**Background**

Search teams need to look into damaged buildings before people go in, and to carry small supplies to someone who is trapped. They need a six-wheeled ground robot, driven by radio and camera, that two people can take out of a vehicle and set down on rubble.

**Goals**

- Carry 3 kg, up to 150 x 120 x 70 mm, under weather cover and reachable without tools.
- Drive at 1.2 m/s on the level, and climb 20 degrees loaded without a pause.
- Run for 40 minutes at its full continuous draw.
- Pass over loose debris 50 mm high between its wheels. Each wheel follows the ground through at least 35 mm.
- Show the driver the way ahead and both sides.
- Stop within 0.5 m from full speed, loaded, when the link fails or a bystander stops it. Video and radio stay on.
- Let damaged running gear be changed without opening the sealed body.

**Constraints**

- 20 robots a year.
- At most 750 mm long, 650 mm wide and 420 mm high.
- At most 20 kg without payload.
- Supply 22.2 V nominal, 260 W continuous.
- Protection IP54.
- Any wheel may take a knock of 250 N upward or 200 N along the robot.
- One end can be lifted by hand, with 285 N upward on the grip.
- The loaded robot can be lowered on a rope sling.

The maker is a small robotics firm with its own assembly and electronics benches. It can call on local machine shops, sheet-metal and welding shops, foundries, moulders, rubber converters, 3D-printing services and the usual component catalogues.

## Design

I budget 15 kg, but the parts as laid out add up to an estimated 17.0 kg. Wheels and gearmotors alone weigh 6 x (0.38 + 0.396) = 4.7 kg, and the pack 1.7 kg. I therefore calculate with 17 kg empty and 20 kg loaded, or 196 N.

**Fitting a body between six motors**

Each wheel could be driven by a chain from one motor per side. On 20 degrees the robot needs 196 x sin 20 = 67 N, which at the 85 mm wheel radius is 2.8 N m a side. The chains would also have to follow the suspension and pass through sealed walls. Six gearmotors, one in line with each wheel, avoid both.

The motors then decide the body. From the centre line outward come the arm's pivot at 93 mm, a 90 mm arm, 30 mm to the motor's face, 33 mm to the tyre's middle and half an 88 mm tyre: 290 mm, or 580 mm over the tyres. A single box 320 mm wide would push the pivots out by 80 mm a side and make the robot 740 mm wide. So I split the body. A tub 160 mm wide hangs between the stations and holds the battery low. A deck at 210 mm reaches just over the tyres' inner edges, and a shell 320 mm wide on it holds payload and electronics.

The tub is 2 mm aluminium 5052, folded and welded. The deck is of the same sheet, and its folded tabs stiffen the edge between the wheels. The shell is 1.5 mm sheet, folded and screwed. At 20 a year, laser and press brake need no dedicated tools, while a moulded cover would need a large one.

**Keeping wide tyres flat**

A single swing arm tilts its wheel as it moves. At 15 degrees an 88 mm tyre has one edge 23 mm off the ground. A rocker-bogie needs a linkage across the body, where battery and payload lie. I use two equal arms, 34 mm apart, which keep the wheel upright.

A 27 mm model-truck damper lets the arm swing from 15.5 degrees down to 11.2 up: 90 x (0.267 + 0.193) = 41 mm at the wheel. Its spring gives 3.5 N/mm. Between full droop and the rubber stop it goes from 7 N to 101 N, or 71 N at the wheel. The sprung weight is about 17 N a wheel empty and 22 N loaded. Empty, a wheel has only about 9 mm left to drop; the rest of the travel is upward.

Arms, brackets and carriers are sintered PA12. Their clevises, lugs and nut slots come out in one piece, and only the pin and bush bores are reamed. The pins are hardened 4 mm stainless steel in plain bushes.

A 250 N knock acts 63 mm outside the outer pins, so the lower arm is pulled with 250 x 63 / 34 = 460 N. Together with the knock itself, each end of the lower pin carries about 260 N on a 4 mm lever, or some 170 MPa; 420 steel at 34 HRC yields above 700. At the tub the lever is 246 - 80 = 166 mm, and the foot of the bracket pulls outward with 250 x 166 / 71 = 585 N. Two toes under the tub's floor take that pull across their screws, so it does not peel the bracket off the wall.

**Torque and bearings**

The 35:1 gearmotor is rated at 1.6 N m and turns at 157 rpm on 22.2 V, which gives 1.4 m/s. Six of them pull 6 x 1.6 / 0.085 = 113 N. On the slope the lower axle carries nearly half the weight. If thrust follows load, with the centre of mass about 170 mm up, each of its wheels needs about 1.4 N m.

The robot steers by skidding. With friction of 0.8, the four outer wheels resist a turn on the spot with 4 x 26 N x 0.205 m = 21 N m. That asks 1.2 N m of each motor, so I need no steering joints.

The gearbox shaft should carry torque only. A turned 7075 hub runs in two 6902 bearings, 14 mm apart. A 150 N side knock at the tread, together with 250 N upward, puts 150 x 85 / 14 + 250 x 24.5 / 14 = 1.35 kN on the outer one, which is rated at 2.25 kN static. A lip seal on a hardened sleeve keeps grit out. The hub ends in the 17 mm hexagon and M12 x 1 thread of bought 170 mm wheels.

**Power, stopping and leads**

Six motors at 1.8 A draw 240 W. Computer, cameras and relay coils add about 15 W. The 12 Ah pack holds 266 Wh.

Each motor has a relay that shorts its winding when it drops out. The stop button breaks the coils of these relays and of the main drive relay. Logic, video and radio have their own feed and stay on.

Each motor's six-core lead loops between two stations to a sealed M12 plug on the tub wall. The bracket's four M5 screws go in from outside into closed nuts. A station thus comes off with one plug and four screws, and the tub stays shut.

**Keeping water out and hands in**

The payload tray measures 179 x 157 mm inside. A flush lid above it opens 137 degrees, until it leans on the handle. The clear opening is 225 x 207 mm, and a full-size load goes in tilted, front end first. One sprung catch holds the lid. A 4 mm frame bonded under the sheet carries its pressure to the corners, where the seal would otherwise be loose.

Sponge gaskets of 1.5 mm seal tub to deck and deck to shell. Metal washers at the screws stop them at 1 mm. Folded corners leave small reliefs, which are filled with sealant.

The handle stands on the fixed roof, so the catch never carries the robot. Its two M6 screws pass through a 3 mm backing plate. Each pulls with 143 N, 49 mm from the roof's screw row, and the plate sees 6,980 N mm / 80 mm³ = 87 MPa; 5052-H32 yields near 190. Four lifting eyes clamp roof and wall flanges to steel plates: two at the rear, 285 mm behind the middle axle, and two on the nose, 217 mm ahead of it and clear of the side cameras. Beside the lid, only 5 mm ahead of that axle, the front pair would take nearly all the weight on a sling, about 96 N each, and the robot could pitch nose down. On the nose, with the centre of mass near the middle axle, the pair takes 196 x 285 / 502 = 111 N, or 56 N an eye, and the rear pair the other 85 N.

**Order of assembly**

Each station is built on the bench and bolted to the tub. Battery, deck, payload tray and the tested electronics tray follow. The shell is assembled aside, screwed on from below, and plugged in through the lid. The wheels go on last.

**Check against the brief**

- Payload: met, 3 kg of the full size under two straps.
- Speed: met, 1.4 m/s at nominal voltage.
- 20 degrees loaded: not shown. The 1.4 of 1.6 N m leaves out rolling drag and seal friction, which have to be measured, also on loose ground. If they take over 0.2 N m a wheel, the drivers must shift thrust to the upper axles. Above about 22 degrees the lower motors exceed their rating even without drag, so steeper ramps must be short.
- Running time: met. 80% of 266 Wh at 260 W lasts 49 minutes.
- Debris: to be tested. The lowest hard part between the wheels, the carrier's motor sleeve, is 62 mm up, which leaves 12 mm for the tyre's squash.
- Wheel travel: not met. The stroke is 41 mm, but using all of it takes 71 N, over three times a wheel's loaded share, so the body lifts before a single wheel gets that far. Even 35 mm takes about 59 N. The springs must be softer before release. The body will then lean more and sink deeper under load, so their rate and preload have to be worked out together with its stance: empty, loaded and on the slope.
- Views: met where there is light, one camera ahead and one each side. The model has no lamps; for dark rooms they must be added, and fed from the same tight supply.
- Stopping: not met on a slope, where the robot can creep on after a stop. On the level about 0.3 m by estimate once the relays drop; to be tested. That leaves 0.2 m, or 0.14 s at 1.4 m/s, for noticing a lost link, and the supervisor's time limit must be set to suit.
- Change of running gear: met, station by station.
- Size: met, about 647 x 580 x 361 mm; empty, the body rides some 7 mm higher.
- Mass: met at an estimated 17 kg, though over my own budget.
- Supply: about 255 W at 22.2 V by estimate, close to the limit; to be tested.
- IP54: to be tested. It depends on hand-laid sealant at the corners.
- Wheel knocks: pins and bearings pass the upward knock by calculation; the knock along the robot and the sintered parts are to be tested.
- Grip: the plate passes, but it ends 16 mm short of the screw row, where the 1.5 mm roof carries the load alone; to be tested at 285 N.
- Carrying by two people: not shown. The nose has only lifting eyes to hold, and needs a grip of its own.
- Sling: to be tested. By calculation the front eyes take 56 N each and the rear ones 42 N, so the weight hangs well between them.

There is no holding brake: by estimate the robot stands on 7 degrees and creeps down 20 at under 0.1 m/s, even after a stop, towards a person or an edge. Before release it needs brakes that grip when the power drops, with room made for them in the stations and the motors' full draw capped to feed them, as only 5 W or so of the supply is left. On 20 degrees they have to hold 67 x 0.085 = 5.7 N m at the wheels together; their type, place and draw have still to be worked out. The model doesn't have these changes yet: it still has the stiff springs, and it lacks the brakes and the room for them.

One more weak spot stays open: the payload tray covers the battery hatch, so a pack is charged in place and is slow to swap. I have yet to ask the buyer whether that will do.

design.py (build123d, millimetres) builds the pieces and their assembly, and ends with product, the parts list, where each made piece names the folder of its shop programs. Its other words: bodies: what moves as one, the first standing still; joins: how the copies of a body hold; joints: a tree, each at 0 in the pose drawn; flexible: thin and springy; stops: copies that meet at the end of a range; loops: pins that close a linkage; rolls: how it runs on the floor; springs: their two ends; cables: drawn only; order: each copy with the way it comes from, and how far; show: about six seconds of the product at work; along: threaded on before the wire is fixed; bends: pressed aside as the other moves; carries: the load of its use; yearly: how many are made in a year; spec: the ratings, loads, sizes and flows of such a product; drives: what moves each axis; tools: tool points with their payload. Part 1 of 3:

FILE: design.py
"""Six-wheeled rescue robot: a folded tub on six sprung wheel stations, a fender deck and a faceted shell."""
from math import acos, asin, atan2, cos, degrees, hypot, radians, sin, tan

from build123d import *


# ---- Stance. x runs to the nose, y to the left; sizes are those of the level body, which then leans by RAKE.
TYRE_D, TYRE_W = 170, 88
AXLE_Z = TYRE_D / 2
AXLES = {"front": 205, "middle": 0, "rear": -205}
SIDES = {"left": 1, "right": -1}
RAKE = 3.5

# ---- Sheet, aluminium 5052; every inside bend radius is one thickness
THICK, THIN, PLATE, GASKET = 2, 1.5, 3, 1
SPONGE, LIMITER_D, WASHER_T = 1.5, 10, 1.2  # sponge gaskets are squeezed to GASKET, as far as a steel washer at each screw lets them; rubber washers likewise
CLEAR = {2.5: 2.9, 3: 3.4, 4: 4.5, 5: 5.5, 6: 6.6, 8: 9}  # screw: clearance hole
CLINCH = {3: (6.3, 1.5, 4.2), 4: (7.9, 2, 5.4), 5: (8.7, 2, 6.4)}  # nut: body, height, shank

# ---- Deck
DECK_Z, DECK_X, DECK_Y = 210, 320, 230
FENDER_Y = 224  # the edge between the tabs
TAB_DEPTH, TAB_X, TAB_ROOT, TAB_TIP = 41, 108, 104, 34
END_TAB_ROOT, END_TAB_TIP, TAB_CORNER = 48, 14, 3
HATCH_X, HATCH_Y = 106, 62  # over the battery; the motors' leads rise through its rear end
BAY_WINDOWS = [(130, -62, 275, 62), (-270, -48, -135, 48)]  # over the end bays of the tub

# ---- Tub
TUB_FLOOR, TUB_TOP = 116, DECK_Z - THICK - GASKET
TUB_X, TUB_Y, TUB_SLOPE = 264, 80, 22  # half the floor; lean of the ends
TUB_LIP, TUB_END_LIP, SEAM_GAP, LIP_RELIEF = 24, 19, 0.2, 1
TUB_RIM_X = TUB_X + (TUB_TOP - TUB_FLOOR) * tan(radians(TUB_SLOPE))
TUB_SCREWS = [(s * x, side * 94) for x in (70, 135, 280) for s in (1, -1) for side in (1, -1)]
LIP_SCREWS = [(s * 309, 0) for s in (1, -1)]  # through end lip, deck and end panel
SOCKET_X, SOCKET_Z, SOCKET_D = 62, 170, 16  # each drive plugs in on the tub's wall
SOCKET_IN, SOCKET_OUT, DRIVE_PLUG_L = 12, 11, 34
LEAD_WAY = {"front": -1, "middle": -1, "rear": 1}  # every lead lies between two stations, in the lee of their motors
LEAD_BOW = 0.7  # all six leads are cut alike, 160 free, for full droop: each bows outward by so much of its wheel's rise
SOCKETS = {axle: x + LEAD_WAY[axle] * SOCKET_X for axle, x in AXLES.items()}
BULKHEAD_X, BULKHEAD_FLANGE, BULKHEAD_Z = 101, 24, (121, 203)
RIVET_X, RIVET_Z, RIVET_HOLE = 116, (135, 187), 4.1
LANE_Y, GROMMET_D, GROMMET_BORE = 54, 25, 19  # the motors' leads pass the bulkheads with their plugs on
DOUBLER = (-30, 174, 30, 200)  # behind each bracket

# ---- Battery
BATTERY, PACK_VOLTS = (200, 78, 62), 22.2
PAD, PAD_SQUEEZE = 3, 1
BATTERY_Z = TUB_FLOOR + THICK + PAD
PACK_TOP, CHARGE_PLUG_AT = BATTERY_Z + BATTERY[2], (-104, 92)
STRAP_X, STRAP_W, STRAP_INSIDE, STRAP_FOOT, STUD_Y = 45, 25, 80, 17, 51
STRAP_H = BATTERY[2] + 2 * PAD - PAD_SQUEEZE

# ---- Payload tray: it covers the battery's hatch under the lid, and its high rear wall fences the electronics off
BIN_X, BIN_Y, BIN_WALL, BIN_REAR_WALL = (-70, 112), 80, 30, 70
BIN_SCREWS = [(x, side * 69) for x in (-50, 55) for side in (1, -1)]
LASHINGS_X, LASHING_W, LASHING_T, SLOT_Z = (-15, 30), 20, 1.2, (18, 22)
PAYLOAD_AT = (sum(LASHINGS_X) / 2, 0, DECK_Z + THIN + 35)  # the middle of a load 150 x 120 x 70

# ---- Shell
SHELL_X, SHELL_Y, SHELL_BASE = 318, 160, DECK_Z + GASKET
REAR_TOP, RIDGE_X, ROOF_SLOPE, NOSE_SLOPE = 312, 122, 4, 18
RIDGE_Z = REAR_TOP + (SHELL_X + RIDGE_X) * tan(radians(ROOF_SLOPE))
ROOF_LONG = (SHELL_X + RIDGE_X) / cos(radians(ROOF_SLOPE))
NOSE_LONG = (SHELL_X - RIDGE_X) / cos(radians(NOSE_SLOPE))
WALL_FLANGE, END_FLANGE, END_LIP, END_FLANGE_Y = 28, 22, 16, 130
SEAM_Y, SEAM_START, SEAM_PITCH = 146, 33, 97  # one row along each edge of the roof
REAR_EYES = [(SEAM_START, s * SEAM_Y) for s in (1, -1)]
FRONT_EYES = [(100, s * SEAM_Y) for s in (1, -1)]  # on the nose, so that the weight hangs well between the pairs
ROOF_SCREWS = [(SEAM_START + k * SEAM_PITCH, s * SEAM_Y) for k in (1, 2, 3, 4) for s in (1, -1)]
NOSE_SCREWS = [(k * 50, s * SEAM_Y) for k in (1, 3) for s in (1, -1)]
END_SCREW_Z = {"front": 244, "rear": 260}
WALL_FEET = [(s * x, side * SEAM_Y) for x in (70, 135, 285) for s in (1, -1) for side in (1, -1)]
END_FEET = [(s * 306, side * 118) for s in (1, -1) for side in (1, -1)]
EYE_PLATE, EYE_SHANK, EYE_LIMITER_D, HANDLE_PLATE = (50, 21), 20, 14, 60
CORNER_RELIEF, GASKET_JOINT, BEAD_LONG = 1, 1, WALL_FLANGE - THIN
DOME_X, DOME_Z, DOME_D, DOME_RIM = RIDGE_X, 312, 46, 53
NOSE_CAMERA_Z, WINDOW_D, WINDOW_T, WINDOW_HOLE, NOSE_CAMERA_BACK = 244, 30, 2, 22, 24.5  # the driving camera lies behind the panel
HOOD_D, HOOD_H, LENS_D, HOLDER_SCREW_X, CAMERA_HOLES, CAMERA_BACK = 18, 4, 14, 17.5, 28, 11
REAR_FITTINGS_Z, ANTENNA_D = 272, 44
REAR_FITTINGS = {"switch": (-110, 19), "socket": (46, 16), "vent": (14, 12), "antenna": (93, 12)}  # y and thread
WELL_Y, WELL, WELL_DEEP, WELL_WALL, WELL_FLANGE = 58, (120, 50), 16, 2.5, 9  # all but the flush switch lie in a recess of the rear panel
WELL_SCREWS = [(a * (WELL[0] / 2 + 5.5), b * 15) for a in (1, -1) for b in (1, -1)]

# ---- On the roof, measured up the slope from its rear edge
STOP_AT, STOP_D, STOP_HEAD, STOP_H, STOP_TRAVEL = (30, -62), 16, 24, 18, 3
HANDLE_X, HANDLE_LONG, HANDLE_HOLES, HANDLE_H = 94, 216, 194, 53
HANDLE_FOOT, HANDLE_TOP, HANDLE_BAR, HANDLE_SEAT = 32, 25, 12, 7
HINGE_X, HINGE_Y, HINGE_H, HINGE_LEAF, HINGE_LONG, HINGE_T = 154, 81, 3, 15, 25, 2.5
HINGE_HOLES = [(10, 6.5), (10, -6.5)]
LID_END, LID_Y, LID_GAP, LID_CORNER = 392, 110, 0.7, 6  # the lid lies flush
LEDGE_IN, LEDGE_REAR, LEDGE_FRONT, LEDGE_Y, LID_SEAL = 6.5, 136, 426, 126, 2.3
STIFFENER, STIFFENER_W, STIFFENER_T = (170, -102, 384, 102), 18, 4
CATCH_W, CATCH_H, CATCH_SCREW_Y, CATCH_SEAT = 30, 13, 8.5, 4.5
STRIKER, STRIKER_SCREW_X = (371, 396), 379
KEEPER, KEEPER_SCREW_X, BOLT_CAP = (398, 426), 417, 4
BOLT, BOLT_W, BOLT_H, BOLT_TAIL, BOLT_PLAY, BOLT_TRAVEL = (393, 409), 7, 10, 4, 0.5, 4.5  # its nose lies 3 over the striker's lip
BOLT_RAMP, BOLT_EAR, BOLT_EAR_H = 30, 7, 8  # the ramp's angle to the lid's travel; an ear on each side of the cap
LIP_H, OVERTRAVEL = 3, 0.6  # the lid can be pressed so far past shut, into its gasket
CATCH_SPRING, CATCH_SPRING_Z, CATCH_SPRING_D, CATCH_WIRE, CATCH_COILS, CATCH_FREE = (406, 422), 6.3, 4, 0.4, 12, 22  # 2.4 to 4.2 N

# ---- Suspension: u along the robot from the hub, v outward from the centre line. It is sized for a knock of 250 N up or 200 N along at one wheel.
PIVOT_V, LOWER_Z, ARM_SPACING, ARM, ARM_DROP = 93, 123, 34, 90, 8
PIN_HOLE, EYE_D, ARM_T, LEG, FORK_DEEP = 4, 13, 12, 10, 18
ARM_BACK, ARM_WEB, WEB_SPAN = 21, 4, (9, 70)  # the lower arm's back, above its pins
CHANNEL_END = 48  # the centre of the half round that closes the lower arm's channel
PIN_D, PIN_CHAMFER, PIN_HRC = PIN_HOLE - 0.04, 0.5, 34
BUSH_D, BUSH_L, BUSH_FLANGE, BUSH_T, END_PLAY = 5.5, 6, 9.5, 0.75, 0.25
LUG_U, CHEEK_U, BRACKET_U, BRACKET_T, BRACKET_TOP = 14, 39, 47, 6, 202
LUG_OUT, LUG_H = 8, 18
FORK_U = LUG_U + BUSH_T + END_PLAY
SPLAY_U = CHEEK_U - BUSH_T - END_PLAY
CLIP_U, CLIP_GROOVE, CLIP_SLOT, CLIP_T = FORK_U + LEG + END_PLAY, 3.2, 0.65, 0.6
SHORT_PIN, LONG_PIN, PIN_SHOULDER = 56, 105, BRACKET_U + END_PLAY
PIN_THREAD, PIN_RELIEF, PIN_RELIEF_W = 3, 2.3, 0.9
BRACKET_SCREWS, BRACKET_PEG, PEG_D = [(s * 16, 187) for s in (1, -1)], (0, 187), 5  # from outside, over the upper arm
TOE_SCREWS, TOE_U, TOE_V, TOE_T = [(s * 37, 66) for s in (1, -1)], 25, 57, 8  # from below: two toes reach under the tub's floor and take the pull of the lower pin
BLIND_NUT_H, BLIND_NUT_DEEP = 9, 7  # closed at the back, so that no screw hole leads into the tub
SHOCK_TOP, SHOCK_FOOT = (135, 196), (64, -12)  # v and z of the upper eye; the lower eye on its arm
SHOCK_EYE, SHOCK_BALL, SHOCK_OPEN, SHOCK_SHUT, SHOCK_BODY, SHOCK_D = 7, 6.8, 103, 76, 50, 11
CLEVIS, EAR_T, EAR_D = SHOCK_EYE + 0.3, 5, 12  # each eye lies between two ears
SHOCK_U = CHEEK_U - CLEVIS / 2
COLLAR_Z, SEAT_Z = 21, 16  # the spring's ends, from the upper and the lower eye
SPRING_D, SPRING_WIRE, SPRING_COILS, SPRING_FREE = 15.2, 1.8, 11, 68  # 3.5 N/mm: 7 N at full droop, 101 N where the rubber begins, which is 71 N at the wheel
SPRING_SEAT_D, BUMP_D = 16, 10  # a knock of 250 N squeezes the rubber 2.5 mm
SHOCK_SOLID, BUMP_ROOM = SHOCK_SHUT - 5, 2  # the piston bottoms; motor, cap and spring seat then still clear the lower arm by so much
CARRIER_PIN = (-30, 30)  # the lower outer pin, from the middle of the motor's face
RING_D, RING_T, SLEEVE_D, SLEEVE_L, SLEEVE_BORE = 60, 8, 45, 38, 36.4
NUT_SEAT, NUT_SLOT = 6, (8.4, 7.2, 8)  # lock nuts lie in slots behind the ring

# ---- Wheel drive, along the axle from the motor's face
MOTOR_D, CAN_D, ENCODER_D, GEARBOX_L, CAN_L, ENCODER_L = 36, 35.8, 32, 32.5, 57, 10
SHAFT_D, SHAFT_FLAT, SHAFT_L, FLAT_L, BOSS_D, BOSS_H, MOTOR_PCD = 8, 3, 20, 15, 22, 2.5, 28
CAN_END = -GEARBOX_L - CAN_L
ENCODER_BOARD, MAGNET_D = 3.6, 14
CAP_D, CAP_BORE, CAP_ROOM, CAP_GRIP, CAP_DEEP, CAP_END = 42, 35.9, 33.5, 12.5, 32.5, 2
CAP_GROOVE, CAP_GROOVE_W, CAP_GROOVE_AT, CAP_CHAMFER, CAP_SCREW_AT = 38.1, 2.2, 9.5, 0.5, 4.5
CAP_HOLE, CAP_HOLE_AT, LEAD_DIP = 8, 27.5, 15  # the lead enters the free room behind the encoder, and leaves under the arm
LEAD_Z = CAN_END + CAP_GRIP - CAP_HOLE_AT
MOTOR_PLATE_T, SPIGOT_D, SPIGOT_H, HEAD_ROOM = 3, 37, 1.9, 6.5
HOUSING_D, HOUSING_END, HOUSING_FLANGE, HOUSING_COLLAR, HOUSING_CHAMFER, FLANGE_PCD, LAND_D = 34, 31.5, 4, (41, 9), 0.4, 50, 24.5
FLANGE_Z, RECESS_D = MOTOR_PLATE_T + HOUSING_FLANGE, SPIGOT_D + 0.04
SCREW_ANGLES = range(45, 360, 90)
MOTOR_SCREWS, FLANGE_SCREWS = ([(pcd / 2 * cos(radians(a)), pcd / 2 * sin(radians(a))) for a in SCREW_ANGLES] for pcd in (MOTOR_PCD, FLANGE_PCD))
BEARING_BORE, BEARING_D, BEARING_W, BEARINGS_Z = 15, 28, 7, (5, 19)  # 6902, 2.25 kN at rest; a knock with 150 N from the side puts 1.35 kN on the outer one
BEARINGS_END = BEARINGS_Z[1] + BEARING_W
HOUSING_SEAT, HUB_SEAT = BEARING_D + 0.02, BEARING_BORE + 0.01  # H7, with retaining compound, and k5
SPACER_BORE, SPACER_D, SPACER_L = BEARING_BORE + 0.1, 18, BEARINGS_Z[1] - BEARINGS_Z[0] - BEARING_W
SEAL_BORE, SEAL_D, SEAL_W = 20, 28, 4
WEAR_BORE, WEAR_CHAMFER, WEAR_HRC = 16, 0.5, 52  # the sleeve that the seal runs on
HUB_START, HUB_GROOVE, HUB_GROOVE_W, HUB_STEP, HUB_STEP_Z, HUB_END = 2.8, 14.3, 1.1, WEAR_BORE + 0.03, BEARINGS_END + 0.3, 48.5
HEX_AF, HEX_Z, HEX_L, WEB_T, HUB_THREAD = 17, 32, 7, 3, 12  # 17 mm hexagon and M12 x 1 of 1/8 model trucks
HEX_CORNERS, HUB_AF, HUB_CHAMFER, THREAD_CHAMFER = 19.2, HEX_AF - 0.05, 0.3, 0.8
HUB_BORE, HUB_FLAT, HUB_MOUTH, HUB_MOUTH_END = SHAFT_D + 0.05, SHAFT_FLAT + 0.05, 8.5, SHAFT_L - FLAT_L + 0.5
NUT_Z, WEAR_L = HEX_Z + HEX_L + WEB_T, HEX_Z - BEARINGS_END
WHEEL_MID, RIM_D, BEAD_D, BARREL_D, SPOKES = 33, 108, 102, 97, 8
TREAD_DEPTH, TREAD_PITCHES = 3, 18

# ---- Electronics
TRAY_X, TRAY, MOUNT_H = -202, (180, 256), 15
TRAY_Z = DECK_Z + MOUNT_H
MOUNTS = [(TRAY_X + s * 80, side * 57) for s in (1, -1) for side in (1, -1)]
STANDOFF_H, STANDOFF_D, BOARD_T = 10, 4.2, 1.6
BOARD_Z = TRAY_Z + STANDOFF_H
DRIVER, DRIVER_X = (50, 100), {"front": TRAY_X - 54, "middle": TRAY_X, "rear": TRAY_X + 54}
POWER, POWER_AT = (164, 64), (TRAY_X, -95)
COMPUTER, COMPUTER_AT = (85, 56), (TRAY_X + 40, 92)  # its sockets, like those of pack and shell, lie under the lid
COAX_AT = (15, 5)
COMPUTER_HOLES = [(x, y) for x in (-39, 19) for y in (-24.5, 24.5)]  # Raspberry Pi pattern, 58 x 49
BOARD_CORNER, BOARD_MARGIN, BOARD_HOLE = 2, 4, 3.2
TRAY_WINDOWS = [*((x - 14, -38, x + 14, 38) for x in DRIVER_X.values()), *((TRAY_X + x - 30, -114, TRAY_X + x + 30, -76) for x in (-39, 39)), (-280, 72, -214, 116)]
RISERS = {"front": (-77, LANE_Y, 279), "middle": (-95, 45, 279), "rear": (-84, LANE_Y, 272)}  # where each motor's lead rises, and how high
CLIP_Y, CLIP_Z, CLIP_LANE = SHELL_Y - THIN - 4.5, 262, 5  # the shell's leads lie side by side in clips on its walls, and come off with it
CLIPS_X, ROOF_CLIP = {"left": (-235, -175, -35, 55, 220), "right": (-235, -175)}, 22
PLUGS = {"Motor plug": (12.6, 7.4, 17), "Shell plug": (15.6, 7.4, 17), "Power plug": (10.2, 5.2, 20), "Battery plug": (15.6, 8.1, 24), "Signal plug": (12.4, 5.8, 10), "Bus plug": (17.4, 5.8, 10)}
PLUG_LEADS, FUSE_AT = {"Power plug": (5, 2.7), "Battery plug": (7.2, 4.5)}, (56, 10)  # pitch and hole of the heavy leads
DRIVER_PLUGS = {"supply": ("Power plug", -19, 0, 90), "left": ("Motor plug", 14, 34, 90), "right": ("Motor plug", -14, -34, 270), "bus": ("Bus plug", 17, 0, 90)}
POWER_PLUGS = {"battery": ("Battery plug", 62, -6, 90), "shell": ("Shell plug", 75, 8, 90), "computer": ("Signal plug", -14, -26, 0),
               **{f"{axle} supply": ("Power plug", x, 26, 0) for axle, x in zip(DRIVER_X, (-52, -16, 32))},
               **{f"{axle} bus": ("Bus plug", x, 26, 0) for axle, x in zip(DRIVER_X, (-34, 14, 50))}}

# ---- Frames
BODY = Pos(0, 0, AXLE_Z) * Rot(0, -RAKE, 0) * Pos(0, 0, -AXLE_Z)
ROOF = Pos(-SHELL_X, 0, REAR_TOP) * Rot(0, -ROOF_SLOPE, 0)
NOSE = Pos(RIDGE_X, 0, RIDGE_Z) * Rot(0, NOSE_SLOPE, 0)
ENDS = {"front": Plane((SHELL_X, 0, 0), (0, 1, 0), (1, 0, 0)).location, "rear": Plane((-SHELL_X, 0, 0), (0, -1, 0), (-1, 0, 0)).location}
WELL_FRAME = ENDS["rear"] * Pos(-WELL_Y, REAR_FITTINGS_Z)
CHARGE_PLUG = Plane((*CHARGE_PLUG_AT, DECK_Z + PLUGS["Power plug"][1] / 2), (1, 0, 0), (0, -1, 0)).location
FLIP, OUTWARD, ALONG = Rot(180, 0, 0), Rot(-90, 0, 0), Rot(0, 90, 0)  # turn z to -z, to y and to x
SEALED = Pos(0, 0, GASKET)  # a panel fitting stands on its rubber washer
LOW = (Align.CENTER, Align.CENTER, Align.MIN)
CUT = Mode.SUBTRACT


# ---- Suspension geometry
def arm_angle(axle):
    """The arms' angle to the level body that puts this axle's wheels on the ground."""
    return degrees(asin((-ARM_DROP - AXLES[axle] * tan(radians(RAKE))) / ARM))


def shock_foot(angle):
    a, (along, off) = radians(angle), SHOCK_FOOT
    return PIVOT_V + along * cos(a) - off * sin(a), LOWER_Z + along * sin(a) + off * cos(a)


def shock_length(angle):
    v, z = shock_foot(angle)
    return hypot(v - SHOCK_TOP[0], z - SHOCK_TOP[1])


def shock_lean(angle):
    v, z = shock_foot(angle)
    return degrees(atan2(v - SHOCK_TOP[0], SHOCK_TOP[1] - z))


def angle_at(length):
    """The arms' angle at which the shock is so long."""
    top, foot = (SHOCK_TOP[0] - PIVOT_V, SHOCK_TOP[1] - LOWER_Z), SHOCK_FOOT
    between = acos((hypot(*top) ** 2 + hypot(*foot) ** 2 - length**2) / (2 * hypot(*top) * hypot(*foot)))
    return degrees(atan2(top[1], top[0]) - atan2(foot[1], foot[0]) - between)


def spring_length(axle):
    return round(shock_length(arm_angle(axle)) - COLLAR_Z - SEAT_Z, 2)


def roof_z(x, drop):
    """Height of a line that lies drop below the roof's outer face."""
    return min(RIDGE_Z + (x - RIDGE_X) * tan(radians(a)) - drop / cos(radians(a)) for a in (ROOF_SLOPE, -NOSE_SLOPE))


def board_holes(size):
    """One in each corner, and on the long board two more in the middle."""
    return [(sx * (size[0] / 2 - BOARD_MARGIN), sy * (size[1] / 2 - BOARD_MARGIN)) for sx in ((1, 0, -1) if size == POWER else (1, -1)) for sy in (1, -1)]


# ---- Features that many pieces share
def sketch(plane, corners, radius=0):
    with BuildSketch(plane) as flat:
        Polygon(*corners, align=None)
        if radius:
            fillet(flat.vertices(), radius)
    return flat.sketch


def box(x0, y0, x1, y1):
    return [(x0, y0), (x1, y0), (x1, y1), (x0, y1)]


def slab(plane, corners, t, radius=0, mode=Mode.ADD):
    extrude(sketch(plane, corners, radius), amount=t, dir=plane.z_dir, mode=mode)


def turned(profile, mode=Mode.ADD):
    """Revolves a profile of (diameter, z) about z."""
    revolve(sketch(Plane.XZ, [(d / 2, z) for d, z in profile]), Axis.Z, mode=mode)


def rod(frame, d, start, end, mode=Mode.ADD):
    with Locations(frame * Pos(0, 0, start)):
        Cylinder(d / 2, end - start, align=LOW, mode=mode)


def holes(frame, points, d, reach=2 * THICK + 1):
    with Locations(*[frame * Pos(*p) for p in points]):
        Cylinder(d / 2, 2 * reach, mode=CUT)


def bore(frame, d, start, end, lead=0.4):
    """A through bore with a lead-in at each mouth."""
    rod(frame, d, start, end, CUT)
    with Locations(frame * Pos(0, 0, start), frame * Pos(0, 0, end) * FLIP):
        Cone(d / 2 + lead, d / 2, lead, align=LOW, mode=CUT)


def hexagon(across, start, end, mode=Mode.ADD):
    with BuildSketch(Plane.XY.offset(start)) as flat:
        RegularPolygon(across / 2, 6, major_radius=False)
    extrude(flat.sketch, amount=end - start, mode=mode)


def bend(plane, a, b, angle, t):
    """A bend on the edge a to b of the sheet that lies on plane, left of that edge. Gives the plane of the flange: x runs from b to a, y away from the bend."""
    start, end = plane.from_local_coords((*b, 0)), plane.from_local_coords((*a, 0))
    along, up = (end - start).normalized(), plane.z_dir
    centre = start + up * (2 * t if angle > 0 else -t)
    section = sketch(Plane(start, along, along.cross(up)), box(0, 0, (end - start).length, t))
    revolve(section, Axis(centre, along if angle > 0 else -along), abs(angle))
    swing = Axis((0, 0, 0), along)
    return Plane(centre + (start - centre).rotate(swing, angle), along, up.rotate(swing, angle))


def setback(angle, t):
    return 2 * t * tan(radians(abs(angle) / 2))


def flange(plane, a, b, angle, t, width):
    """A plain flange, width from the outside corner."""
    onto = bend(plane, a, b, angle, t)
    slab(onto, box(0, 0, hypot(b[0] - a[0], b[1] - a[1]), width - setback(angle, t)), t)
    return onto


# ---- Tub and deck
def winged(long, wide, wing):
    """A lip that reaches past both ends of its bend."""
    return [(0, 0), (long, 0), (long, LIP_RELIEF), (long + wing, LIP_RELIEF), (long + wing, wide), (-wing, wide), (-wing, LIP_RELIEF), (0, LIP_RELIEF)]


def lip_corner():
    """The x at which the bends of the side lips end, and that at which the flats of the end lips begin."""
    lean = radians(TUB_SLOPE)
    return TUB_RIM_X - 2 * THICK * tan(lean) - (THICK + SEAM_GAP) / cos(lean), TUB_RIM_X - THICK / cos(lean) + setback(90 - TUB_SLOPE, THICK)


def make_tub():
    """Floor, walls and sloping ends from one blank. The lips meet in one flat rim; their seams and those of the four corners are TIG welded shut and dressed flat."""
    t, turn, lean = THICK, 90 - TUB_SLOPE, tan(radians(TUB_SLOPE))
    x, y, high = TUB_X - setback(turn, t), TUB_Y - 2 * t, TUB_TOP - TUB_FLOOR
    (side_end, end_start), r = lip_corner(), LIP_RELIEF
    with BuildPart() as tub:
        floor = Plane.XY.offset(TUB_FLOOR)
        slab(floor, box(-x, -y, x, y), t)
        for s in (1, -1):
            root, rise = x - 1, high - 4 * t
            wall = bend(floor, (-s * root, -s * y), (s * root, -s * y), 90, t)
            step, flare = (TUB_X + (2 * t + up) * lean - (t + SEAM_GAP) / cos(radians(TUB_SLOPE)) - root for up in (1, rise))
            slab(wall, [(0, 0), (2 * root, 0), (2 * root + step, 1), (2 * root + flare, rise), (-flare, rise), (-step, 1)], t)
            lip = bend(wall, (2 * root + flare, rise), (-flare, rise), -90, t)
            slab(lip, winged(2 * side_end, TUB_LIP - t, end_start + r - SEAM_GAP - side_end), t)
            wide, long = y - 1, (high - t) / cos(radians(TUB_SLOPE)) - 1.5 * setback(turn, t)
            end = bend(floor, (s * x, -s * wide), (s * x, s * wide), turn, t)
            wing = TUB_Y - wide
            slab(end, [(0, 0), (2 * wide, 0), (2 * wide + wing, 1), (2 * wide + wing, long), (-wing, long), (-wing, 1)], t)
            lip = bend(end, (2 * wide + wing, long), (-wing, long), -turn, t)
            slab(lip, winged(2 * TUB_Y, TUB_END_LIP - setback(turn, t), TUB_LIP), t)
        holes(Pos(0, 0, TUB_TOP), TUB_SCREWS, CLINCH[5][2])
        holes(Pos(0, 0, TUB_TOP), LIP_SCREWS, CLEAR[4])
        holes(Pos(0, 0, TUB_FLOOR), [(x + u, side * v) for x in AXLES.values() for u, v in TOE_SCREWS for side in (1, -1)], CLINCH[5][2])
        holes(Pos(0, 0, TUB_FLOOR), [(s * STRAP_X, side * STUD_Y) for s in (1, -1) for side in (1, -1)], 4)
        for side in (1, -1):
            wall = Plane.XZ.offset(side * TUB_Y).location
            holes(wall, [(x + u, z) for x in AXLES.values() for u, z in BRACKET_SCREWS], CLEAR[5])
            holes(wall, [(x + BRACKET_PEG[0], BRACKET_PEG[1]) for x in AXLES.values()], PEG_D + 0.3)
            holes(wall, [(x, SOCKET_Z) for x in SOCKETS.values()], SOCKET_D + 0.2)
            holes(wall, [(s * RIVET_X, z) for s in (1, -1) for z in RIVET_Z], RIVET_HOLE)
    return tub.part


def make_tub_sealant():
    """Fills the relief where the bends of two lips meet, and is struck off level with the rim."""
    side_end, end_start = lip_corner()
    with BuildPart() as sealant:
        Box(end_start + LIP_RELIEF - side_end, THICK + LIP_RELIEF, 2 * THICK, align=LOW)
    return sealant.part


def make_bulkhead():
    t, (low, high), y = THICK, BULKHEAD_Z, TUB_Y - THICK - 2 * THICK
    with BuildPart() as bulkhead:
        web = Plane.YZ.offset(BULKHEAD_X)
        slab(web, box(-y, low, y, high), t)
        flange(web, (y, low), (y, high), 90, t, BULKHEAD_FLANGE)
        flange(web, (-y, high), (-y, low), 90, t, BULKHEAD_FLANGE)
        holes(web.location, [(s * LANE_Y, SOCKET_Z) for s in (1, -1)], GROMMET_D)
        for side in (1, -1):
            holes(Plane.XZ.offset(side * TUB_Y).location, [(RIVET_X, z) for z in RIVET_Z], RIVET_HOLE)
    return bulkhead.part


def make_doubler():
    """Bonded inside the tub wall: it carries the nuts of a bracket's upper screws, and closes the hole of its peg."""
    with BuildPart() as doubler:
        slab(Plane.XY, box(*DOUBLER), THICK, 3)
        holes(Pos(), BRACKET_SCREWS, CLINCH[5][2])
    return doubler.part


def make_tub_gasket():
    with BuildPart() as gasket:
        slab(Plane.XY, box(-TUB_RIM_X - 16, -TUB_Y - TUB_LIP, TUB_RIM_X + 16, TUB_Y + TUB_LIP), SPONGE, 6)
        slab(Plane.XY, box(-TUB_RIM_X + 4, -TUB_Y + THICK, TUB_RIM_X - 4, TUB_Y - THICK), SPONGE, 4, CUT)
        holes(Pos(), TUB_SCREWS + LIP_SCREWS, LIMITER_D + 0.2)
    return gasket.part


def rounded_tab(plane, corners, t=THICK):
    with BuildSketch(plane) as tab:
        Polygon(*corners, align=None)
        fillet(tab.vertices().group_by(Axis.Y)[-1], TAB_CORNER)
    extrude(tab.sketch, amount=t, dir=plane.z_dir)


def make_deck():
    t, y = THICK, DECK_Y - 2 * THICK
    step, drop, slant = y - FENDER_Y, TAB_DEPTH - 2 * t, (TAB_ROOT - TAB_TIP) / 2
    half, root = TAB_ROOT / 2, DECK_X - END_TAB_ROOT
    edge = [(-DECK_X, -y), (-root, -y), (-root + step, -FENDER_Y)]
    for x in (-TAB_X, TAB_X):
        edge += [(x - half - step, -FENDER_Y), (x - half, -y), (x + half, -y), (x + half + step, -FENDER_Y)]
    edge += [(root - step, -FENDER_Y), (root, -y), (DECK_X, -y)]
    with BuildPart() as deck:
        flat = Plane.XY.offset(DECK_Z - t)
        slab(flat, edge + [(-a, -b) for a, b in edge], t)
        for s in (1, -1):
            for x in (-TAB_X, TAB_X):  # between the wheels
                tab = bend(flat, (x - s * half, -s * y), (x + s * half, -s * y), -90, t)
                rounded_tab(tab, [(0, 0), (TAB_ROOT, 0), (TAB_ROOT - slant, drop), (slant, drop)])
            tab = bend(flat, (s * root, -s * y), (s * DECK_X, -s * y), -90, t)  # at the corners
            rounded_tab(tab, [(0, 0), (END_TAB_ROOT, 0), (END_TAB_TIP, drop), (0, drop)])
            tab = bend(flat, (-s * DECK_X, -s * y), (-s * root, -s * y), -90, t)
            rounded_tab(tab, [(0, 0), (END_TAB_ROOT, 0), (END_TAB_ROOT, drop), (END_TAB_ROOT - END_TAB_TIP, drop)])
        for window in [(-HATCH_X, -HATCH_Y, HATCH_X, HATCH_Y), *BAY_WINDOWS]:
            slab(flat, box(*window), t, 8, CUT)
        holes(flat.location, TUB_SCREWS, CLEAR[5])
        holes(flat.location, WALL_FEET + END_FEET + LIP_SCREWS, CLEAR[4])
        holes(flat.location, MOUNTS + BIN_SCREWS, CLINCH[4][2])
    return deck.part


def make_payload_tray():
    t, r = THIN, CORNER_RELIEF
    x0, x1, y = BIN_X[0] + 2 * t, BIN_X[1] - 2 * t, BIN_Y - 2 * t
    with BuildPart() as tray:
        slab(Plane.XY, box(x0, -y, x1, y), t)
        for a, b, high in (((x0 + r, -y), (x1 - r, -y), BIN_WALL), ((x1, r - y), (x1, y - r), BIN_WALL), ((x1 - r, y), (x0 + r, y), BIN_WALL), ((x0, y - r), (x0, r - y), BIN_REAR_WALL)):
            wall = bend(Plane.XY, a, b, 90, t)
            rounded_tab(wall, box(0, 0, hypot(b[0] - a[0], b[1] - a[1]), high - 2 * t), t)
        for x in LASHINGS_X:
            slab(Plane.XZ.offset(-BIN_Y), box(x - LASHING_W / 2 - 2, SLOT_Z[0], x + LASHING_W / 2 + 2, SLOT_Z[1]), 2 * BIN_Y, 1.5, CUT)
        holes(Pos(), BIN_SCREWS, CLEAR[4])
    return tray.part


def make_battery_strap():
    t, y, high = THIN, STRAP_INSIDE / 2 - THIN, STRAP_H
    with BuildPart() as strap:
        top = Plane.XY.offset(high)
        slab(top, box(-STRAP_W / 2, -y, STRAP_W / 2, y), t)
        for s in (1, -1):
            leg = flange(top, (-s * STRAP_W / 2, -s * y), (s * STRAP_W / 2, -s * y), -90, t, high - t)
            flange(leg, (STRAP_W, high - 3 * t), (0, high - 3 * t), 90, t, STRAP_FOOT + t)
        holes(Pos(), [(0, STUD_Y), (0, -STUD_Y)], CLEAR[4])
    return strap.part


def foam_pad(long, wide):
    with BuildPart() as pad:
        slab(Plane.XY, box(-long / 2, -wide / 2, long / 2, wide / 2), PAD, 3)
    return pad.part


def make_battery_pad():
    return foam_pad(BATTERY[0] - 2, BATTERY[1] - 2)


def make_strap_pad():
    return foam_pad(STRAP_W, BATTERY[1] - 2)


# ---- Shell
def camera_holes(frame, d=HOOD_D + 0.4):
    holes(frame, [(0, 0)], d)
    holes(frame, [(HOLDER_SCREW_X, 0), (-HOLDER_SCREW_X, 0)], 2.5)


def wall_corners():
    """Of a wall's flat face, from the rear foot forward."""
    drop = THIN + GASKET + 2 * THIN
    x, low = SHELL_X - drop, SHELL_BASE + 2 * THIN
    rear, nose = radians(ROOF_SLOPE), radians(NOSE_SLOPE)
    ridge = RIDGE_X - drop * (1 / cos(nose) - 1 / cos(rear)) / (tan(rear) + tan(nose))
    return [Vector(-x, low), Vector(x, low), *(Vector(at, roof_z(at, drop)) for at in (x, ridge, -x))]


def make_right_wall():
    t, corners = THIN, wall_corners()
    with BuildPart() as wall:
        face = Plane.XZ.offset(SHELL_Y - t)
        slab(face, [(c.X, c.Y) for c in corners], t)
        for a, b in zip(corners, corners[1:] + corners[:1]):
            relief = (b - a).normalized() * CORNER_RELIEF
            a, b = a + relief, b - relief
            flange(face, (a.X, a.Y), (b.X, b.Y), -90, t, WALL_FLANGE)
        holes(Pos(0, 0, SHELL_BASE), [p for p in WALL_FEET if p[1] < 0], CLINCH[4][2])
        holes(ROOF, [p for p in ROOF_SCREWS if p[1] < 0], CLINCH[4][2])
        holes(ROOF, [p for p in REAR_EYES if p[1] < 0], CLEAR[8])
        holes(NOSE, [p for p in FRONT_EYES if p[1] < 0], CLEAR[8])
        holes(NOSE, [p for p in NOSE_SCREWS if p[1] < 0], CLINCH[4][2])
        holes(ENDS["front"], [(-SEAM_Y, END_SCREW_Z["front"])], CLINCH[4][2])
        holes(ENDS["rear"], [(SEAM_Y, END_SCREW_Z["rear"])], CLINCH[4][2])
        camera_holes(face.location * Pos(DOME_X, DOME_Z))
    return wall.part


def make_left_wall():
    with BuildPart() as wall:
        add(make_right_wall())
        mirror(about=Plane.XZ, mode=Mode.REPLACE)
    return wall.part


def end_panel(end, slope):
    t, turn, y = THIN, 90 - slope, END_FLANGE_Y
    top = roof_z(SHELL_X if end == "front" else -SHELL_X, THIN + GASKET)
    low, high = SHELL_BASE + 2 * t, top - setback(turn, t)
    half = [(y, low), (y, low + 1), (y + 2, low + 1), (y + 2, SHELL_BASE), (SHELL_Y, SHELL_BASE), (SHELL_Y, top), (y + 2, top), (y + 2, high - 1), (y, high - 1), (y, high)]
    face = Plane(ENDS[end]).offset(-t)
    slab(face, half + [(-a, b) for a, b in half[::-1]], t)
    flange(face, (-y, low), (y, low), -90, t, END_FLANGE)
    flange(face, (y, high), (-y, high), -turn, t, END_LIP)
    holes(ENDS[end], [(s * SEAM_Y, END_SCREW_Z[end]) for s in (1, -1)], CLEAR[4])
    holes(Pos(0, 0, SHELL_BASE), [p for p in END_FEET + LIP_SCREWS if (p[0] > 0) == (end == "front")], CLINCH[4][2])


def make_front_panel():
    with BuildPart() as panel:
        end_panel("front", NOSE_SLOPE)
        camera_holes(ENDS["front"] * Pos(0, NOSE_CAMERA_Z), WINDOW_HOLE)
    return panel.part


def make_rear_panel():
    with BuildPart() as panel:
        end_panel("rear", ROOF_SLOPE)
        y, d = REAR_FITTINGS["switch"]
        holes(ENDS["rear"], [(-y, REAR_FITTINGS_Z)], d + 0.2)
        slab(Plane(WELL_FRAME).offset(-THIN), well_outline(0), THIN, 8, CUT)
        holes(WELL_FRAME, WELL_SCREWS, 2.5)
    return panel.part


def well_outline(more):
    return box(-WELL[0] / 2 - more, -WELL[1] / 2 - more, WELL[0] / 2 + more, WELL[1] / 2 + more)


def make_rear_well():  # z = 0 is the panel's outer face
    """Antenna, charging socket and vent stand on its floor, behind the panel's face. Its flange is bedded in sealant."""
    with BuildPart() as well:
        slab(Plane.XY.offset(-THIN - WELL_WALL), well_outline(WELL_FLANGE), WELL_WALL, 8)
        slab(Plane.XY.offset(-WELL_DEEP - WELL_WALL), well_outline(WELL_WALL), WELL_DEEP + WELL_WALL - THIN, 8 + WELL_WALL)
        slab(Plane.XY.offset(-WELL_DEEP), well_outline(0), WELL_DEEP, 8, CUT)
        for at in WELL_SCREWS:
            rod(Pos(at), 6.6, -9, -THIN)
            rod(Pos(at), 1.7, -7.5, -THIN, CUT)
        for name, (y, d) in REAR_FITTINGS.items():
            if name != "switch":
                holes(Pos(0, 0, -WELL_DEEP), [(WELL_Y - y, 0)], d + 0.3)
    return well.part


def make_corner_sealant(k):
    """Fills the relief between two flanges of a wall; at the ridge also the joint of the two gaskets, up to the roof."""
    corners = wall_corners()
    at, before, after = corners[k], (corners[k] - corners[k - 1]).normalized(), (corners[(k + 1) % 5] - corners[k]).normalized()
    a, b = (Vector(along.Y, -along.X) for along in (before, after))
    inner = at - (a + b) * (CORNER_RELIEF / before.cross(after).Z)
    outline = [inner, at - before * CORNER_RELIEF + a * 2 * THIN, at + (a + b) * (2 * THIN / (1 + a.dot(b))), at + after * CORNER_RELIEF + b * 2 * THIN]
    if k == 3:
        ends = [(frame * Pos(x, 0, z)).position for frame, x in ((NOSE, GASKET_JOINT), (ROOF, ROOF_LONG - GASKET_JOINT)) for z in (-THIN - GASKET, -THIN)]
        outline[2:3] = [Vector(p.X, p.Z) for p in (ends[0], ends[1], ends[3], ends[2])]
    with BuildPart() as sealant:
        slab(Plane.XZ.offset(-BEAD_LONG / 2), [(p.X, p.Y) for p in outline], BEAD_LONG)
    return sealant.part


def make_relief_sealant(end=None):
    """Fills the relief beside an end panel's lip, or without an end beside its foot."""
    way, slope = (-1, ROOF_SLOPE) if end == "rear" else (1, NOSE_SLOPE)
    outside, inside = way * SHELL_X, way * (SHELL_X - 4)
    if end:
        low = roof_z(outside, THIN + GASKET) - setback(90 - slope, THIN) - 1
        outline = [(inside, low), (outside, low), *((x, roof_z(x, THIN + GASKET)) for x in (outside, inside))]
    else:
        outline = box(inside, SHELL_BASE, outside, SHELL_BASE + 2 * THIN + 1)
    with BuildPart() as sealant:
        slab(Plane.XZ.offset(-1), outline, 2)
    return sealant.part


def hinge_screws(way):
    """On the roof (-1) or on the lid (1)."""
    return [(HINGE_X + way * a, s * HINGE_Y + b) for s in (1, -1) for a, b in HINGE_HOLES]


def catch_screws(x):
    return [(x, CATCH_SCREW_Y), (x, -CATCH_SCREW_Y)]


def lid_outline(inset):
    return box(HINGE_X + inset, -LID_Y + inset, LID_END - inset, LID_Y - inset)


HANDLE_SCREWS = [(HANDLE_X, s * HANDLE_HOLES / 2) for s in (1, -1)]
LEDGE_SCREWS = hinge_screws(-1) + catch_screws(KEEPER_SCREW_X)


def make_roof():
    t, crease = THIN, ROOF_SLOPE + NOSE_SLOPE
    long = ROOF_LONG - setback(crease, t)
    with BuildPart() as roof:
        under = Plane.XY.offset(-t)
        slab(under, box(0, -SHELL_Y, long, SHELL_Y), t)
        flange(under, (long, -SHELL_Y), (long, SHELL_Y), -crease, t, NOSE_LONG)
        slab(under, lid_outline(0), t, LID_CORNER, CUT)
        holes(Pos(), ROOF_SCREWS, CLEAR[4])
        holes(ROOF.inverse() * NOSE, NOSE_SCREWS, CLEAR[4])
        holes(Pos(), REAR_EYES, CLEAR[8])
        holes(ROOF.inverse() * NOSE, FRONT_EYES, CLEAR[8])
        holes(Pos(), HANDLE_SCREWS, CLEAR[6])
        holes(Pos(), LEDGE_SCREWS, CLEAR[3])
        holes(Pos(), [STOP_AT], STOP_D + 0.2)
    return roof.part


def make_lid():
    with BuildPart() as lid:
        slab(Plane.XY.offset(-THIN), lid_outline(LID_GAP), THIN, LID_CORNER - LID_GAP)
        holes(Pos(), hinge_screws(1), CLINCH[3][2])
        holes(Pos(), catch_screws(STRIKER_SCREW_X), CLEAR[3])
    return lid.part


def make_lid_stiffener():
    """Bonded under the lid, so that the one catch presses its corners onto the gasket too."""
    (x0, y0, x1, y1), w = STIFFENER, STIFFENER_W
    with BuildPart() as stiffener:
        slab(Plane.XY, box(*STIFFENER), STIFFENER_T, LID_CORNER)
        slab(Plane.XY, box(x0 + w, y0 + w, x1 - w - 6, y1 - w), STIFFENER_T, 2 * LID_CORNER, CUT)
        holes(Pos(), catch_screws(STRIKER_SCREW_X), CLINCH[3][2])
    return stiffener.part


def lid_frame(inset, hole, t):
    with BuildPart() as frame:
        slab(Plane.XY, box(LEDGE_REAR, -LEDGE_Y, LEDGE_FRONT, LEDGE_Y), t, LID_CORNER)
        slab(Plane.XY, lid_outline(inset), t, LID_CORNER, CUT)
        holes(Pos(), LEDGE_SCREWS, hole)
    return frame.part


def make_ledge_spacer():
    return lid_frame(0, CLEAR[3], THICK)


def make_ledge():
    return lid_frame(LEDGE_IN, CLINCH[3][2], THIN)


def make_lid_gasket():
    """A thin lip that leans outward. It stands 3 high when free, is drawn as the lid bends it, and pushes with 11 N in all."""
    x, long = (HINGE_X + LID_END) / 2, LID_END - HINGE_X
    section = [(LEDGE_IN, 0), (1.5, 0), (1.5, 0.5), (4.9, 0.5), (2, LID_SEAL - 0.5), (2.3, LID_SEAL), (LEDGE_IN, 0.6)]  # from the lid's edge
    with BuildSketch() as edge:
        with Locations((x, 0)):
            RectangleRounded(long, 2 * LID_Y, LID_CORNER + 4)
    with BuildPart() as gasket:
        sweep(sketch(Plane.YZ.offset(x), [(LID_Y - inset, z) for inset, z in section]), edge.sketch.wire())
    return gasket.part


def make_shell_gasket():
    with BuildPart() as gasket:
        x, y = SHELL_X - END_FLANGE, SHELL_Y - WALL_FLANGE
        slab(Plane.XY, box(-SHELL_X, -SHELL_Y, SHELL_X, SHELL_Y), SPONGE, 2)
        slab(Plane.XY, box(-x, -y, x, y), SPONGE, 4, CUT)
        holes(Pos(), WALL_FEET + END_FEET + LIP_SCREWS, LIMITER_D + 0.2)
    return gasket.part


def slope_gasket(closed, inner, free):
    """A U on the flanges of both walls and of one end panel. It is bonded on both faces, since no screw presses it across the end."""
    outer_y, inner_y = SHELL_Y - 0.5, SHELL_Y - WALL_FLANGE
    slab(Plane.XY, [(closed, -outer_y), (free, -outer_y), (free, -inner_y), (inner, -inner_y), (inner, inner_y), (free, inner_y), (free, outer_y), (closed, outer_y)], GASKET)


def make_roof_gasket():
    with BuildPart() as gasket:
        slope_gasket(0.5, END_LIP, ROOF_LONG - GASKET_JOINT)
        holes(Pos(), ROOF_SCREWS, CLEAR[4])
        holes(Pos(), REAR_EYES, EYE_LIMITER_D + 0.2)
    return gasket.part


def make_nose_gasket():
    with BuildPart() as gasket:
        slope_gasket(NOSE_LONG - 0.5, NOSE_LONG - END_LIP, GASKET_JOINT)
        holes(Pos(), NOSE_SCREWS, CLEAR[4])
        holes(Pos(), FRONT_EYES, EYE_LIMITER_D + 0.2)
    return gasket.part


def end_gasket(end):
    top = roof_z(SHELL_X if end == "front" else -SHELL_X, THIN + GASKET) - END_SCREW_Z[end]
    with BuildPart() as gasket:
        slab(Plane.XY, box(SEAM_Y - SHELL_Y, SHELL_BASE - END_SCREW_Z[end], SHELL_Y - SEAM_Y, top), GASKET)
        holes(Pos(), [(0, 0)], CLEAR[4])
    return gasket.part


def make_front_gasket():
    return end_gasket("front")


def make_rear_gasket():
    return end_gasket("rear")


def make_eye_plate():
    with BuildPart() as plate:
        with BuildSketch():
            RectangleRounded(*EYE_PLATE, 3)
            Circle(CLEAR[8] / 2, mode=CUT)
        extrude(amount=THICK)
    return plate.part


def make_handle_plate():
    with BuildPart() as plate:
        slab(Plane.XY, box(HANDLE_X - HANDLE_PLATE / 2, -END_FLANGE_Y, HANDLE_X + HANDLE_PLATE / 2, END_FLANGE_Y), PLATE, 4)
        holes(Pos(), HANDLE_SCREWS, CLEAR[6])
    return plate.part


def catch_block(start, end, screws):
    with BuildSketch(Plane.YZ.offset(start)) as section:
        with BuildLine():
            Polyline((CATCH_W / 2, 3), (CATCH_W / 2, 0), (-CATCH_W / 2, 0), (-CATCH_W / 2, 3))
            ThreePointArc((-CATCH_W / 2, 3), (0, CATCH_H), (CATCH_W / 2, 3))
        make_face()
    extrude(section.sketch, amount=end - start)
    for at in screws:
        rod(Pos(at), CLEAR[3], 0, CATCH_H, CUT)
        rod(Pos(at), 6.4, CATCH_SEAT, CATCH_H, CUT)


def across_catch(outline, wide, mode=CUT):
    slab(Plane.XZ.offset(-wide / 2), outline, wide, mode=mode)


def make_striker():
    end, wide = STRIKER[1], BOLT_W + 4 * BOLT_PLAY
    with BuildPart() as striker:
        catch_block(*STRIKER, catch_screws(STRIKER_SCREW_X))
        across_catch(box(LID_END - LID_GAP, 0, end, OVERTRAVEL), CATCH_W)  # this step lands on the roof
        across_catch(box(BOLT[0] - 1, LIP_H, end, BOLT_H), wide)  # pocket for the bolt
        across_catch([(end - 1.5 * tan(radians(BOLT_RAMP)), OVERTRAVEL), (end, OVERTRAVEL), (end, OVERTRAVEL + 1.5)], wide)  # lead-in
    return striker.part


def make_keeper():
    (start, end), wide = KEEPER, BOLT_W + 2 * BOLT_PLAY
    with BuildPart() as keeper:
        catch_block(start, end, catch_screws(KEEPER_SCREW_X))
        across_catch(box(start, 0, BOLT[1] + BOLT_TRAVEL, BOLT_H + 0.05), wide)  # ways for bolt, tail and spring, which the roof closes
        across_catch(box(start, 0, end, BOLT_TAIL + BOLT_PLAY), wide)
        across_catch(box(start, 0, CATCH_SPRING[1], CATCH_SPRING_Z + CATCH_SPRING_D / 2 + BOLT_PLAY), CATCH_SPRING_D + 2 * BOLT_PLAY)
    return keeper.part

def make_catch_bolt():
    """The striker pushes it back by its ramp; to open, its cap is pulled forward by the ears. The gasket keeps it lifted in its way."""
    (nose, back), (start, end), low = BOLT, KEEPER, LIP_H + 0.05
    ramp, ear = (BOLT_H - low - 1) * tan(radians(BOLT_RAMP)), CATCH_W / 2 + BOLT_EAR
    with BuildPart() as bolt:
        catch_block(end, end + BOLT_CAP, [])
        across_catch(box(end, 0, end + BOLT_CAP, BOLT_PLAY), CATCH_W)
        slab(Plane.YZ.offset(end), box(-ear, BOLT_PLAY, ear, BOLT_EAR_H), BOLT_CAP, 3)
        across_catch([(nose, low + 0.4), (nose + 0.6, low), (start, low), (start, BOLT_PLAY), (end + 1, BOLT_PLAY), (end + 1, BOLT_TAIL), (back, BOLT_TAIL), (back, BOLT_H),
                      (nose + ramp, BOLT_H), (nose, low + 1)], BOLT_W, Mode.ADD)
        rod(Pos(0, 0, CATCH_SPRING_Z) * ALONG, CATCH_SPRING_D + 0.5, CATCH_SPRING[0], back, CUT)
    return bolt.part


def make_catch_spring():
    return tube(CATCH_SPRING_D - 2 * CATCH_WIRE, CATCH_SPRING_D, 0, CATCH_SPRING[1] - CATCH_SPRING[0])


def camera_posts(back):
    """The bosses and posts of a camera's holder. z = 0 is the panel's inner face."""
    for s in (1, -1):
        rod(Pos(s * HOLDER_SCREW_X, 0), 6, -8, -3)
        rod(Pos(s * HOLDER_SCREW_X, 0), 1.7, -8, 0, CUT)
    for at in GridLocations(CAMERA_HOLES, CAMERA_HOLES, 2, 2).local_locations:
        rod(at, 5.5, -back, -3)
        rod(at, 1.7, -back, 8 - back, CUT)


def make_camera_holder():
    with BuildPart() as holder:
        slab(Plane.XY.offset(-3), box(-21, -17, 21, 17), 3, 3)
        rod(Pos(), HOOD_D, 0, THIN + HOOD_H)
        chamfer(holder.edges().group_by(Axis.Z)[-1], 0.5)
        rod(Pos(), LENS_D + 0.5, -3, THIN + HOOD_H, CUT)
        camera_posts(CAMERA_BACK)
    return holder.part


def make_nose_holder():
    """Backs the window against the panel, and holds the lens half a millimetre behind it."""
    with BuildPart() as holder:
        slab(Plane.XY.offset(-WINDOW_T - 3), box(-21, -17, 21, 17), WINDOW_T + 3, 3)
        camera_posts(NOSE_CAMERA_BACK)
        rod(Pos(), WINDOW_D + 0.3, -WINDOW_T, 0, CUT)
        rod(Pos(), LENS_D + 0.5, -WINDOW_T - 3, 0, CUT)
    return holder.part


# ---- Suspension
def make_bracket():
    back, face, upper = TUB_Y, TUB_Y + BRACKET_T, LOWER_Z + ARM_SPACING
    (ear_v, ear_z), foot, inner = SHOCK_TOP, TUB_FLOOR - TOE_T, CHEEK_U - CLEVIS - EAR_T
    with BuildPart() as bracket:
        plate = [(-BRACKET_U, foot), (-TOE_U, foot), (-TOE_U, 134), (-17, 142), (17, 142), (TOE_U, 134), (TOE_U, foot), (BRACKET_U, foot), (BRACKET_U, BRACKET_TOP), (-BRACKET_U, BRACKET_TOP)]
        slab(Plane.XZ.offset(-face), plate, BRACKET_T)
        with BuildSketch(Plane.YZ.offset(CHEEK_U), Plane.YZ.offset(-BRACKET_U)):  # cheeks, each with an ear for the shock
            with BuildLine():
                Polyline((face, foot), (back, foot), (back, BRACKET_TOP), (ear_v, BRACKET_TOP))
                ThreePointArc((ear_v, BRACKET_TOP), (ear_v + 6, ear_z), (ear_v, ear_z - 6))
                Polyline((ear_v, ear_z - 6), (ear_v - 12, ear_z - 6), (PIVOT_V + 8, ear_z - 28), (PIVOT_V + 8, LOWER_Z))
                RadiusArc((PIVOT_V + 8, LOWER_Z), (face, foot), LOWER_Z - foot)
            make_face()
        extrude(amount=BRACKET_U - CHEEK_U)
        with BuildSketch(Plane.YZ.offset(inner), Plane.YZ.offset(-inner - EAR_T)):  # inner ears
            with BuildLine():
                Polyline((ear_v, ear_z - 6), (ear_v - 12, ear_z - 6), (PIVOT_V + 12, ear_z - 22), (back, ear_z - 22), (back, BRACKET_TOP), (ear_v, BRACKET_TOP))
                ThreePointArc((ear_v, BRACKET_TOP), (ear_v + 6, ear_z), (ear_v, ear_z - 6))
            make_face()
        extrude(amount=EAR_T)
        with BuildSketch(Plane.YZ.offset(-LUG_U)) as lug:
            Polygon(*box(face, upper - LUG_H / 2, PIVOT_V + LUG_OUT, upper + LUG_H / 2), align=None)
            fillet(lug.vertices().group_by(Axis.X)[-1], 3)
        extrude(amount=2 * LUG_U)
        for s in (1, -1):  # toes, with a chamfer outside the tub's bend
            slab(Plane.YZ.offset(min(s * TOE_U, s * BRACKET_U)), [(TOE_V, foot), (back, foot), (back, TUB_FLOOR + 2), (back - 2, TUB_FLOOR), (TOE_V + 1, TUB_FLOOR), (TOE_V, TUB_FLOOR - 1)], BRACKET_U - TOE_U)
        holes(Pos(0, 0, foot), TOE_SCREWS, CLEAR[5], TOE_T)
        for u, z in BRACKET_SCREWS:
            rod(Pos(u, 0, z) * OUTWARD, CLEAR[5], back, face, CUT)
        with Locations(Pos(BRACKET_PEG[0], back, BRACKET_PEG[1]) * Rot(90, 0, 0)):
            Cone(PEG_D / 2, PEG_D / 2 - 0.3, THICK - 0.4, align=LOW)
        bore(Pos(0, PIVOT_V, upper) * ALONG, PIN_HOLE, -LUG_U, LUG_U)
        for start, end in ((CHEEK_U, BRACKET_U), (-BRACKET_U, -CHEEK_U)):
            for z in (LOWER_Z, upper):
                bore(Pos(0, PIVOT_V, z) * ALONG, PIN_HOLE, start, end)
        rod(Pos(0, ear_v, ear_z) * ALONG, 3.2, -BRACKET_U, BRACKET_U, CUT)
    return bracket.part


def arm_eyes(at, inner):
    for start in (inner, -inner - LEG):
        rod(Pos(0, at) * ALONG, EYE_D, start, start + LEG)
        bore(Pos(0, at) * ALONG, BUSH_D, start, start + LEG)


def make_upper_arm():
    with BuildPart() as arm:
        flat = Plane.XY.offset(-ARM_T / 2)
        slab(flat, box(-FORK_U - LEG, 0, FORK_U + LEG, ARM), ARM_T)
        slab(flat, box(-FORK_U, -10, FORK_U, FORK_DEEP), ARM_T, 6, CUT)
        slab(flat, box(-FORK_U, ARM - FORK_DEEP, FORK_U, ARM + 10), ARM_T, 6, CUT)
        slab(flat, box(-11, 34, 11, ARM - 34), ARM_T, 6, CUT)
        arm_eyes(0, FORK_U)
        arm_eyes(ARM, FORK_U)
    return arm.part


def make_lower_arm():
    """A channel whose legs splay, so that the motor rises between them."""
    (along, off), (start, end), outer, t = SHOCK_FOOT, WEB_SPAN, FORK_U + LEG, ARM_T / 2
    inner, far, wall = CHEEK_U - CLEVIS, CHEEK_U + EAR_T, (along + 6.5, along + 15)
    half = [(FORK_U, CHANNEL_END), (SPLAY_U - LEG, 14), (SPLAY_U - LEG, 0), (SPLAY_U, 0), (SPLAY_U, 16), (outer, 50), (outer, ARM), (FORK_U, ARM), (FORK_U, 78), (FORK_U - 2, 76)]
    with BuildPart() as arm:
        slab(Plane.XY.offset(-t), half + [(-u, s) for u, s in half[::-1]], ARM_BACK + t)
        rod(Pos(0, CHANNEL_END), 2 * FORK_U, -t, ARM_BACK, CUT)
        slab(Plane.XY.offset(ARM_BACK - ARM_WEB), [(LEG / 2 - SPLAY_U, start), (SPLAY_U - LEG / 2, start), (FORK_U + 2, CHANNEL_END), (FORK_U + 2, end), (-FORK_U - 2, end), (-FORK_U - 2, CHANNEL_END)], ARM_WEB)
        slab(Plane.XY.offset(ARM_BACK - 2 * ARM_WEB), [(LEG / 2 - SPLAY_U, start), (SPLAY_U - LEG / 2, start), (outer, 32), (-outer, 32)], ARM_WEB)  # rib along the web's edge
        slab(Plane.XY.offset(-t), box(LEG - SPLAY_U, -20, SPLAY_U - LEG, start + 10), ARM_BACK + t, 10, CUT)
        slab(Plane.YZ.offset(-SPLAY_U), [(0, -t), (ARM, -t), (ARM, t), (end, ARM_BACK), (start, ARM_BACK), (0, t)], 2 * SPLAY_U, mode=Mode.INTERSECT)
        for s in (1, -1):  # a clevis for the shock on each side: one arm serves left and right
            slab(Plane.XZ.offset(-wall[1]), [(s * u, z) for u, z in ((20, -t), (outer - 2, 10), (outer, 10), (far, -3), (far, off - 6), (inner - 8, off - 6))], wall[1] - wall[0])
            slab(Plane.XZ.offset(-wall[0]), [(s * u, z) for u, z in ((inner - 8, off), (inner - 8, -t), (outer, 2), (inner, -t), (inner, off))], wall[0] - along + EAR_D / 2)
            for low, high in ((inner - 8, inner), (CHEEK_U, far)):
                rod(Pos(0, along, off) * Rot(0, s * 90, 0), EAR_D, low, high)
                slab(Plane.YZ.offset(min(s * low, s * high)), box(along, off - EAR_D / 2, wall[0], off + EAR_D / 2), high - low)
        rod(Pos(0, along, off) * ALONG, 3.2, -far, far, CUT)
        home = angle_at(SHOCK_SOLID)  # troughs for motor and cap, and scallops for the spring's seat, as they lie with the shock pressed home
        motor = Pos(0, ARM) * Rot(-home, 0, 0) * Pos(0, -CARRIER_PIN[0], -CARRIER_PIN[1]) * OUTWARD
        rod(motor, CAN_D + 2 * BUMP_ROOM, CAN_END, -SLEEVE_L, CUT)
        rod(motor * Pos(0, 0, CAN_END + CAP_GRIP), CAP_D + 2 * BUMP_ROOM, -CAP_DEEP, 2 * BUMP_ROOM, CUT)
        for s in (1, -1):
            rod(Pos(s * SHOCK_U, along, off) * Rot(shock_lean(home) - home, 0, 0), SPRING_SEAT_D + 2 * BUMP_ROOM, SEAT_Z - 2 - BUMP_ROOM, 2 * SEAT_Z, CUT)
        arm_eyes(0, SPLAY_U - LEG)
        arm_eyes(ARM, FORK_U)
    return arm.part


def make_carrier():
    (v, low), high = CARRIER_PIN, CARRIER_PIN[1] + ARM_SPACING
    with BuildPart() as carrier:
        rod(OUTWARD, RING_D, -RING_T, 0)
        rod(OUTWARD, SLEEVE_D, -SLEEVE_L, -RING_T)
        with BuildSketch(Plane.YZ.offset(-LUG_U)) as tower:
            Polygon((-SLEEVE_L, 10), (-RING_T, 10), (-RING_T, 24), (v + 13, 42), (v + 13, high + 10), (-SLEEVE_L, high + 10), align=None)
            fillet(tower.vertices().group_by(Axis.Y)[-1], 4)
        extrude(amount=2 * LUG_U)
        bore(OUTWARD, SLEEVE_BORE, -SLEEVE_L, 0, 0.8)
        for z in (low, high):
            bore(Pos(0, v, z) * ALONG, PIN_HOLE, -LUG_U, LUG_U)
        holes(OUTWARD, FLANGE_SCREWS, CLEAR[4], RING_T)
        long, wide, deep = NUT_SLOT
        for a in SCREW_ANGLES:
            slab(Plane(OUTWARD * Rot(0, 0, a)).offset(-NUT_SEAT - deep), box((FLANGE_PCD - long) / 2, -wide / 2, RING_D, wide / 2), deep, mode=CUT)
    return carrier.part
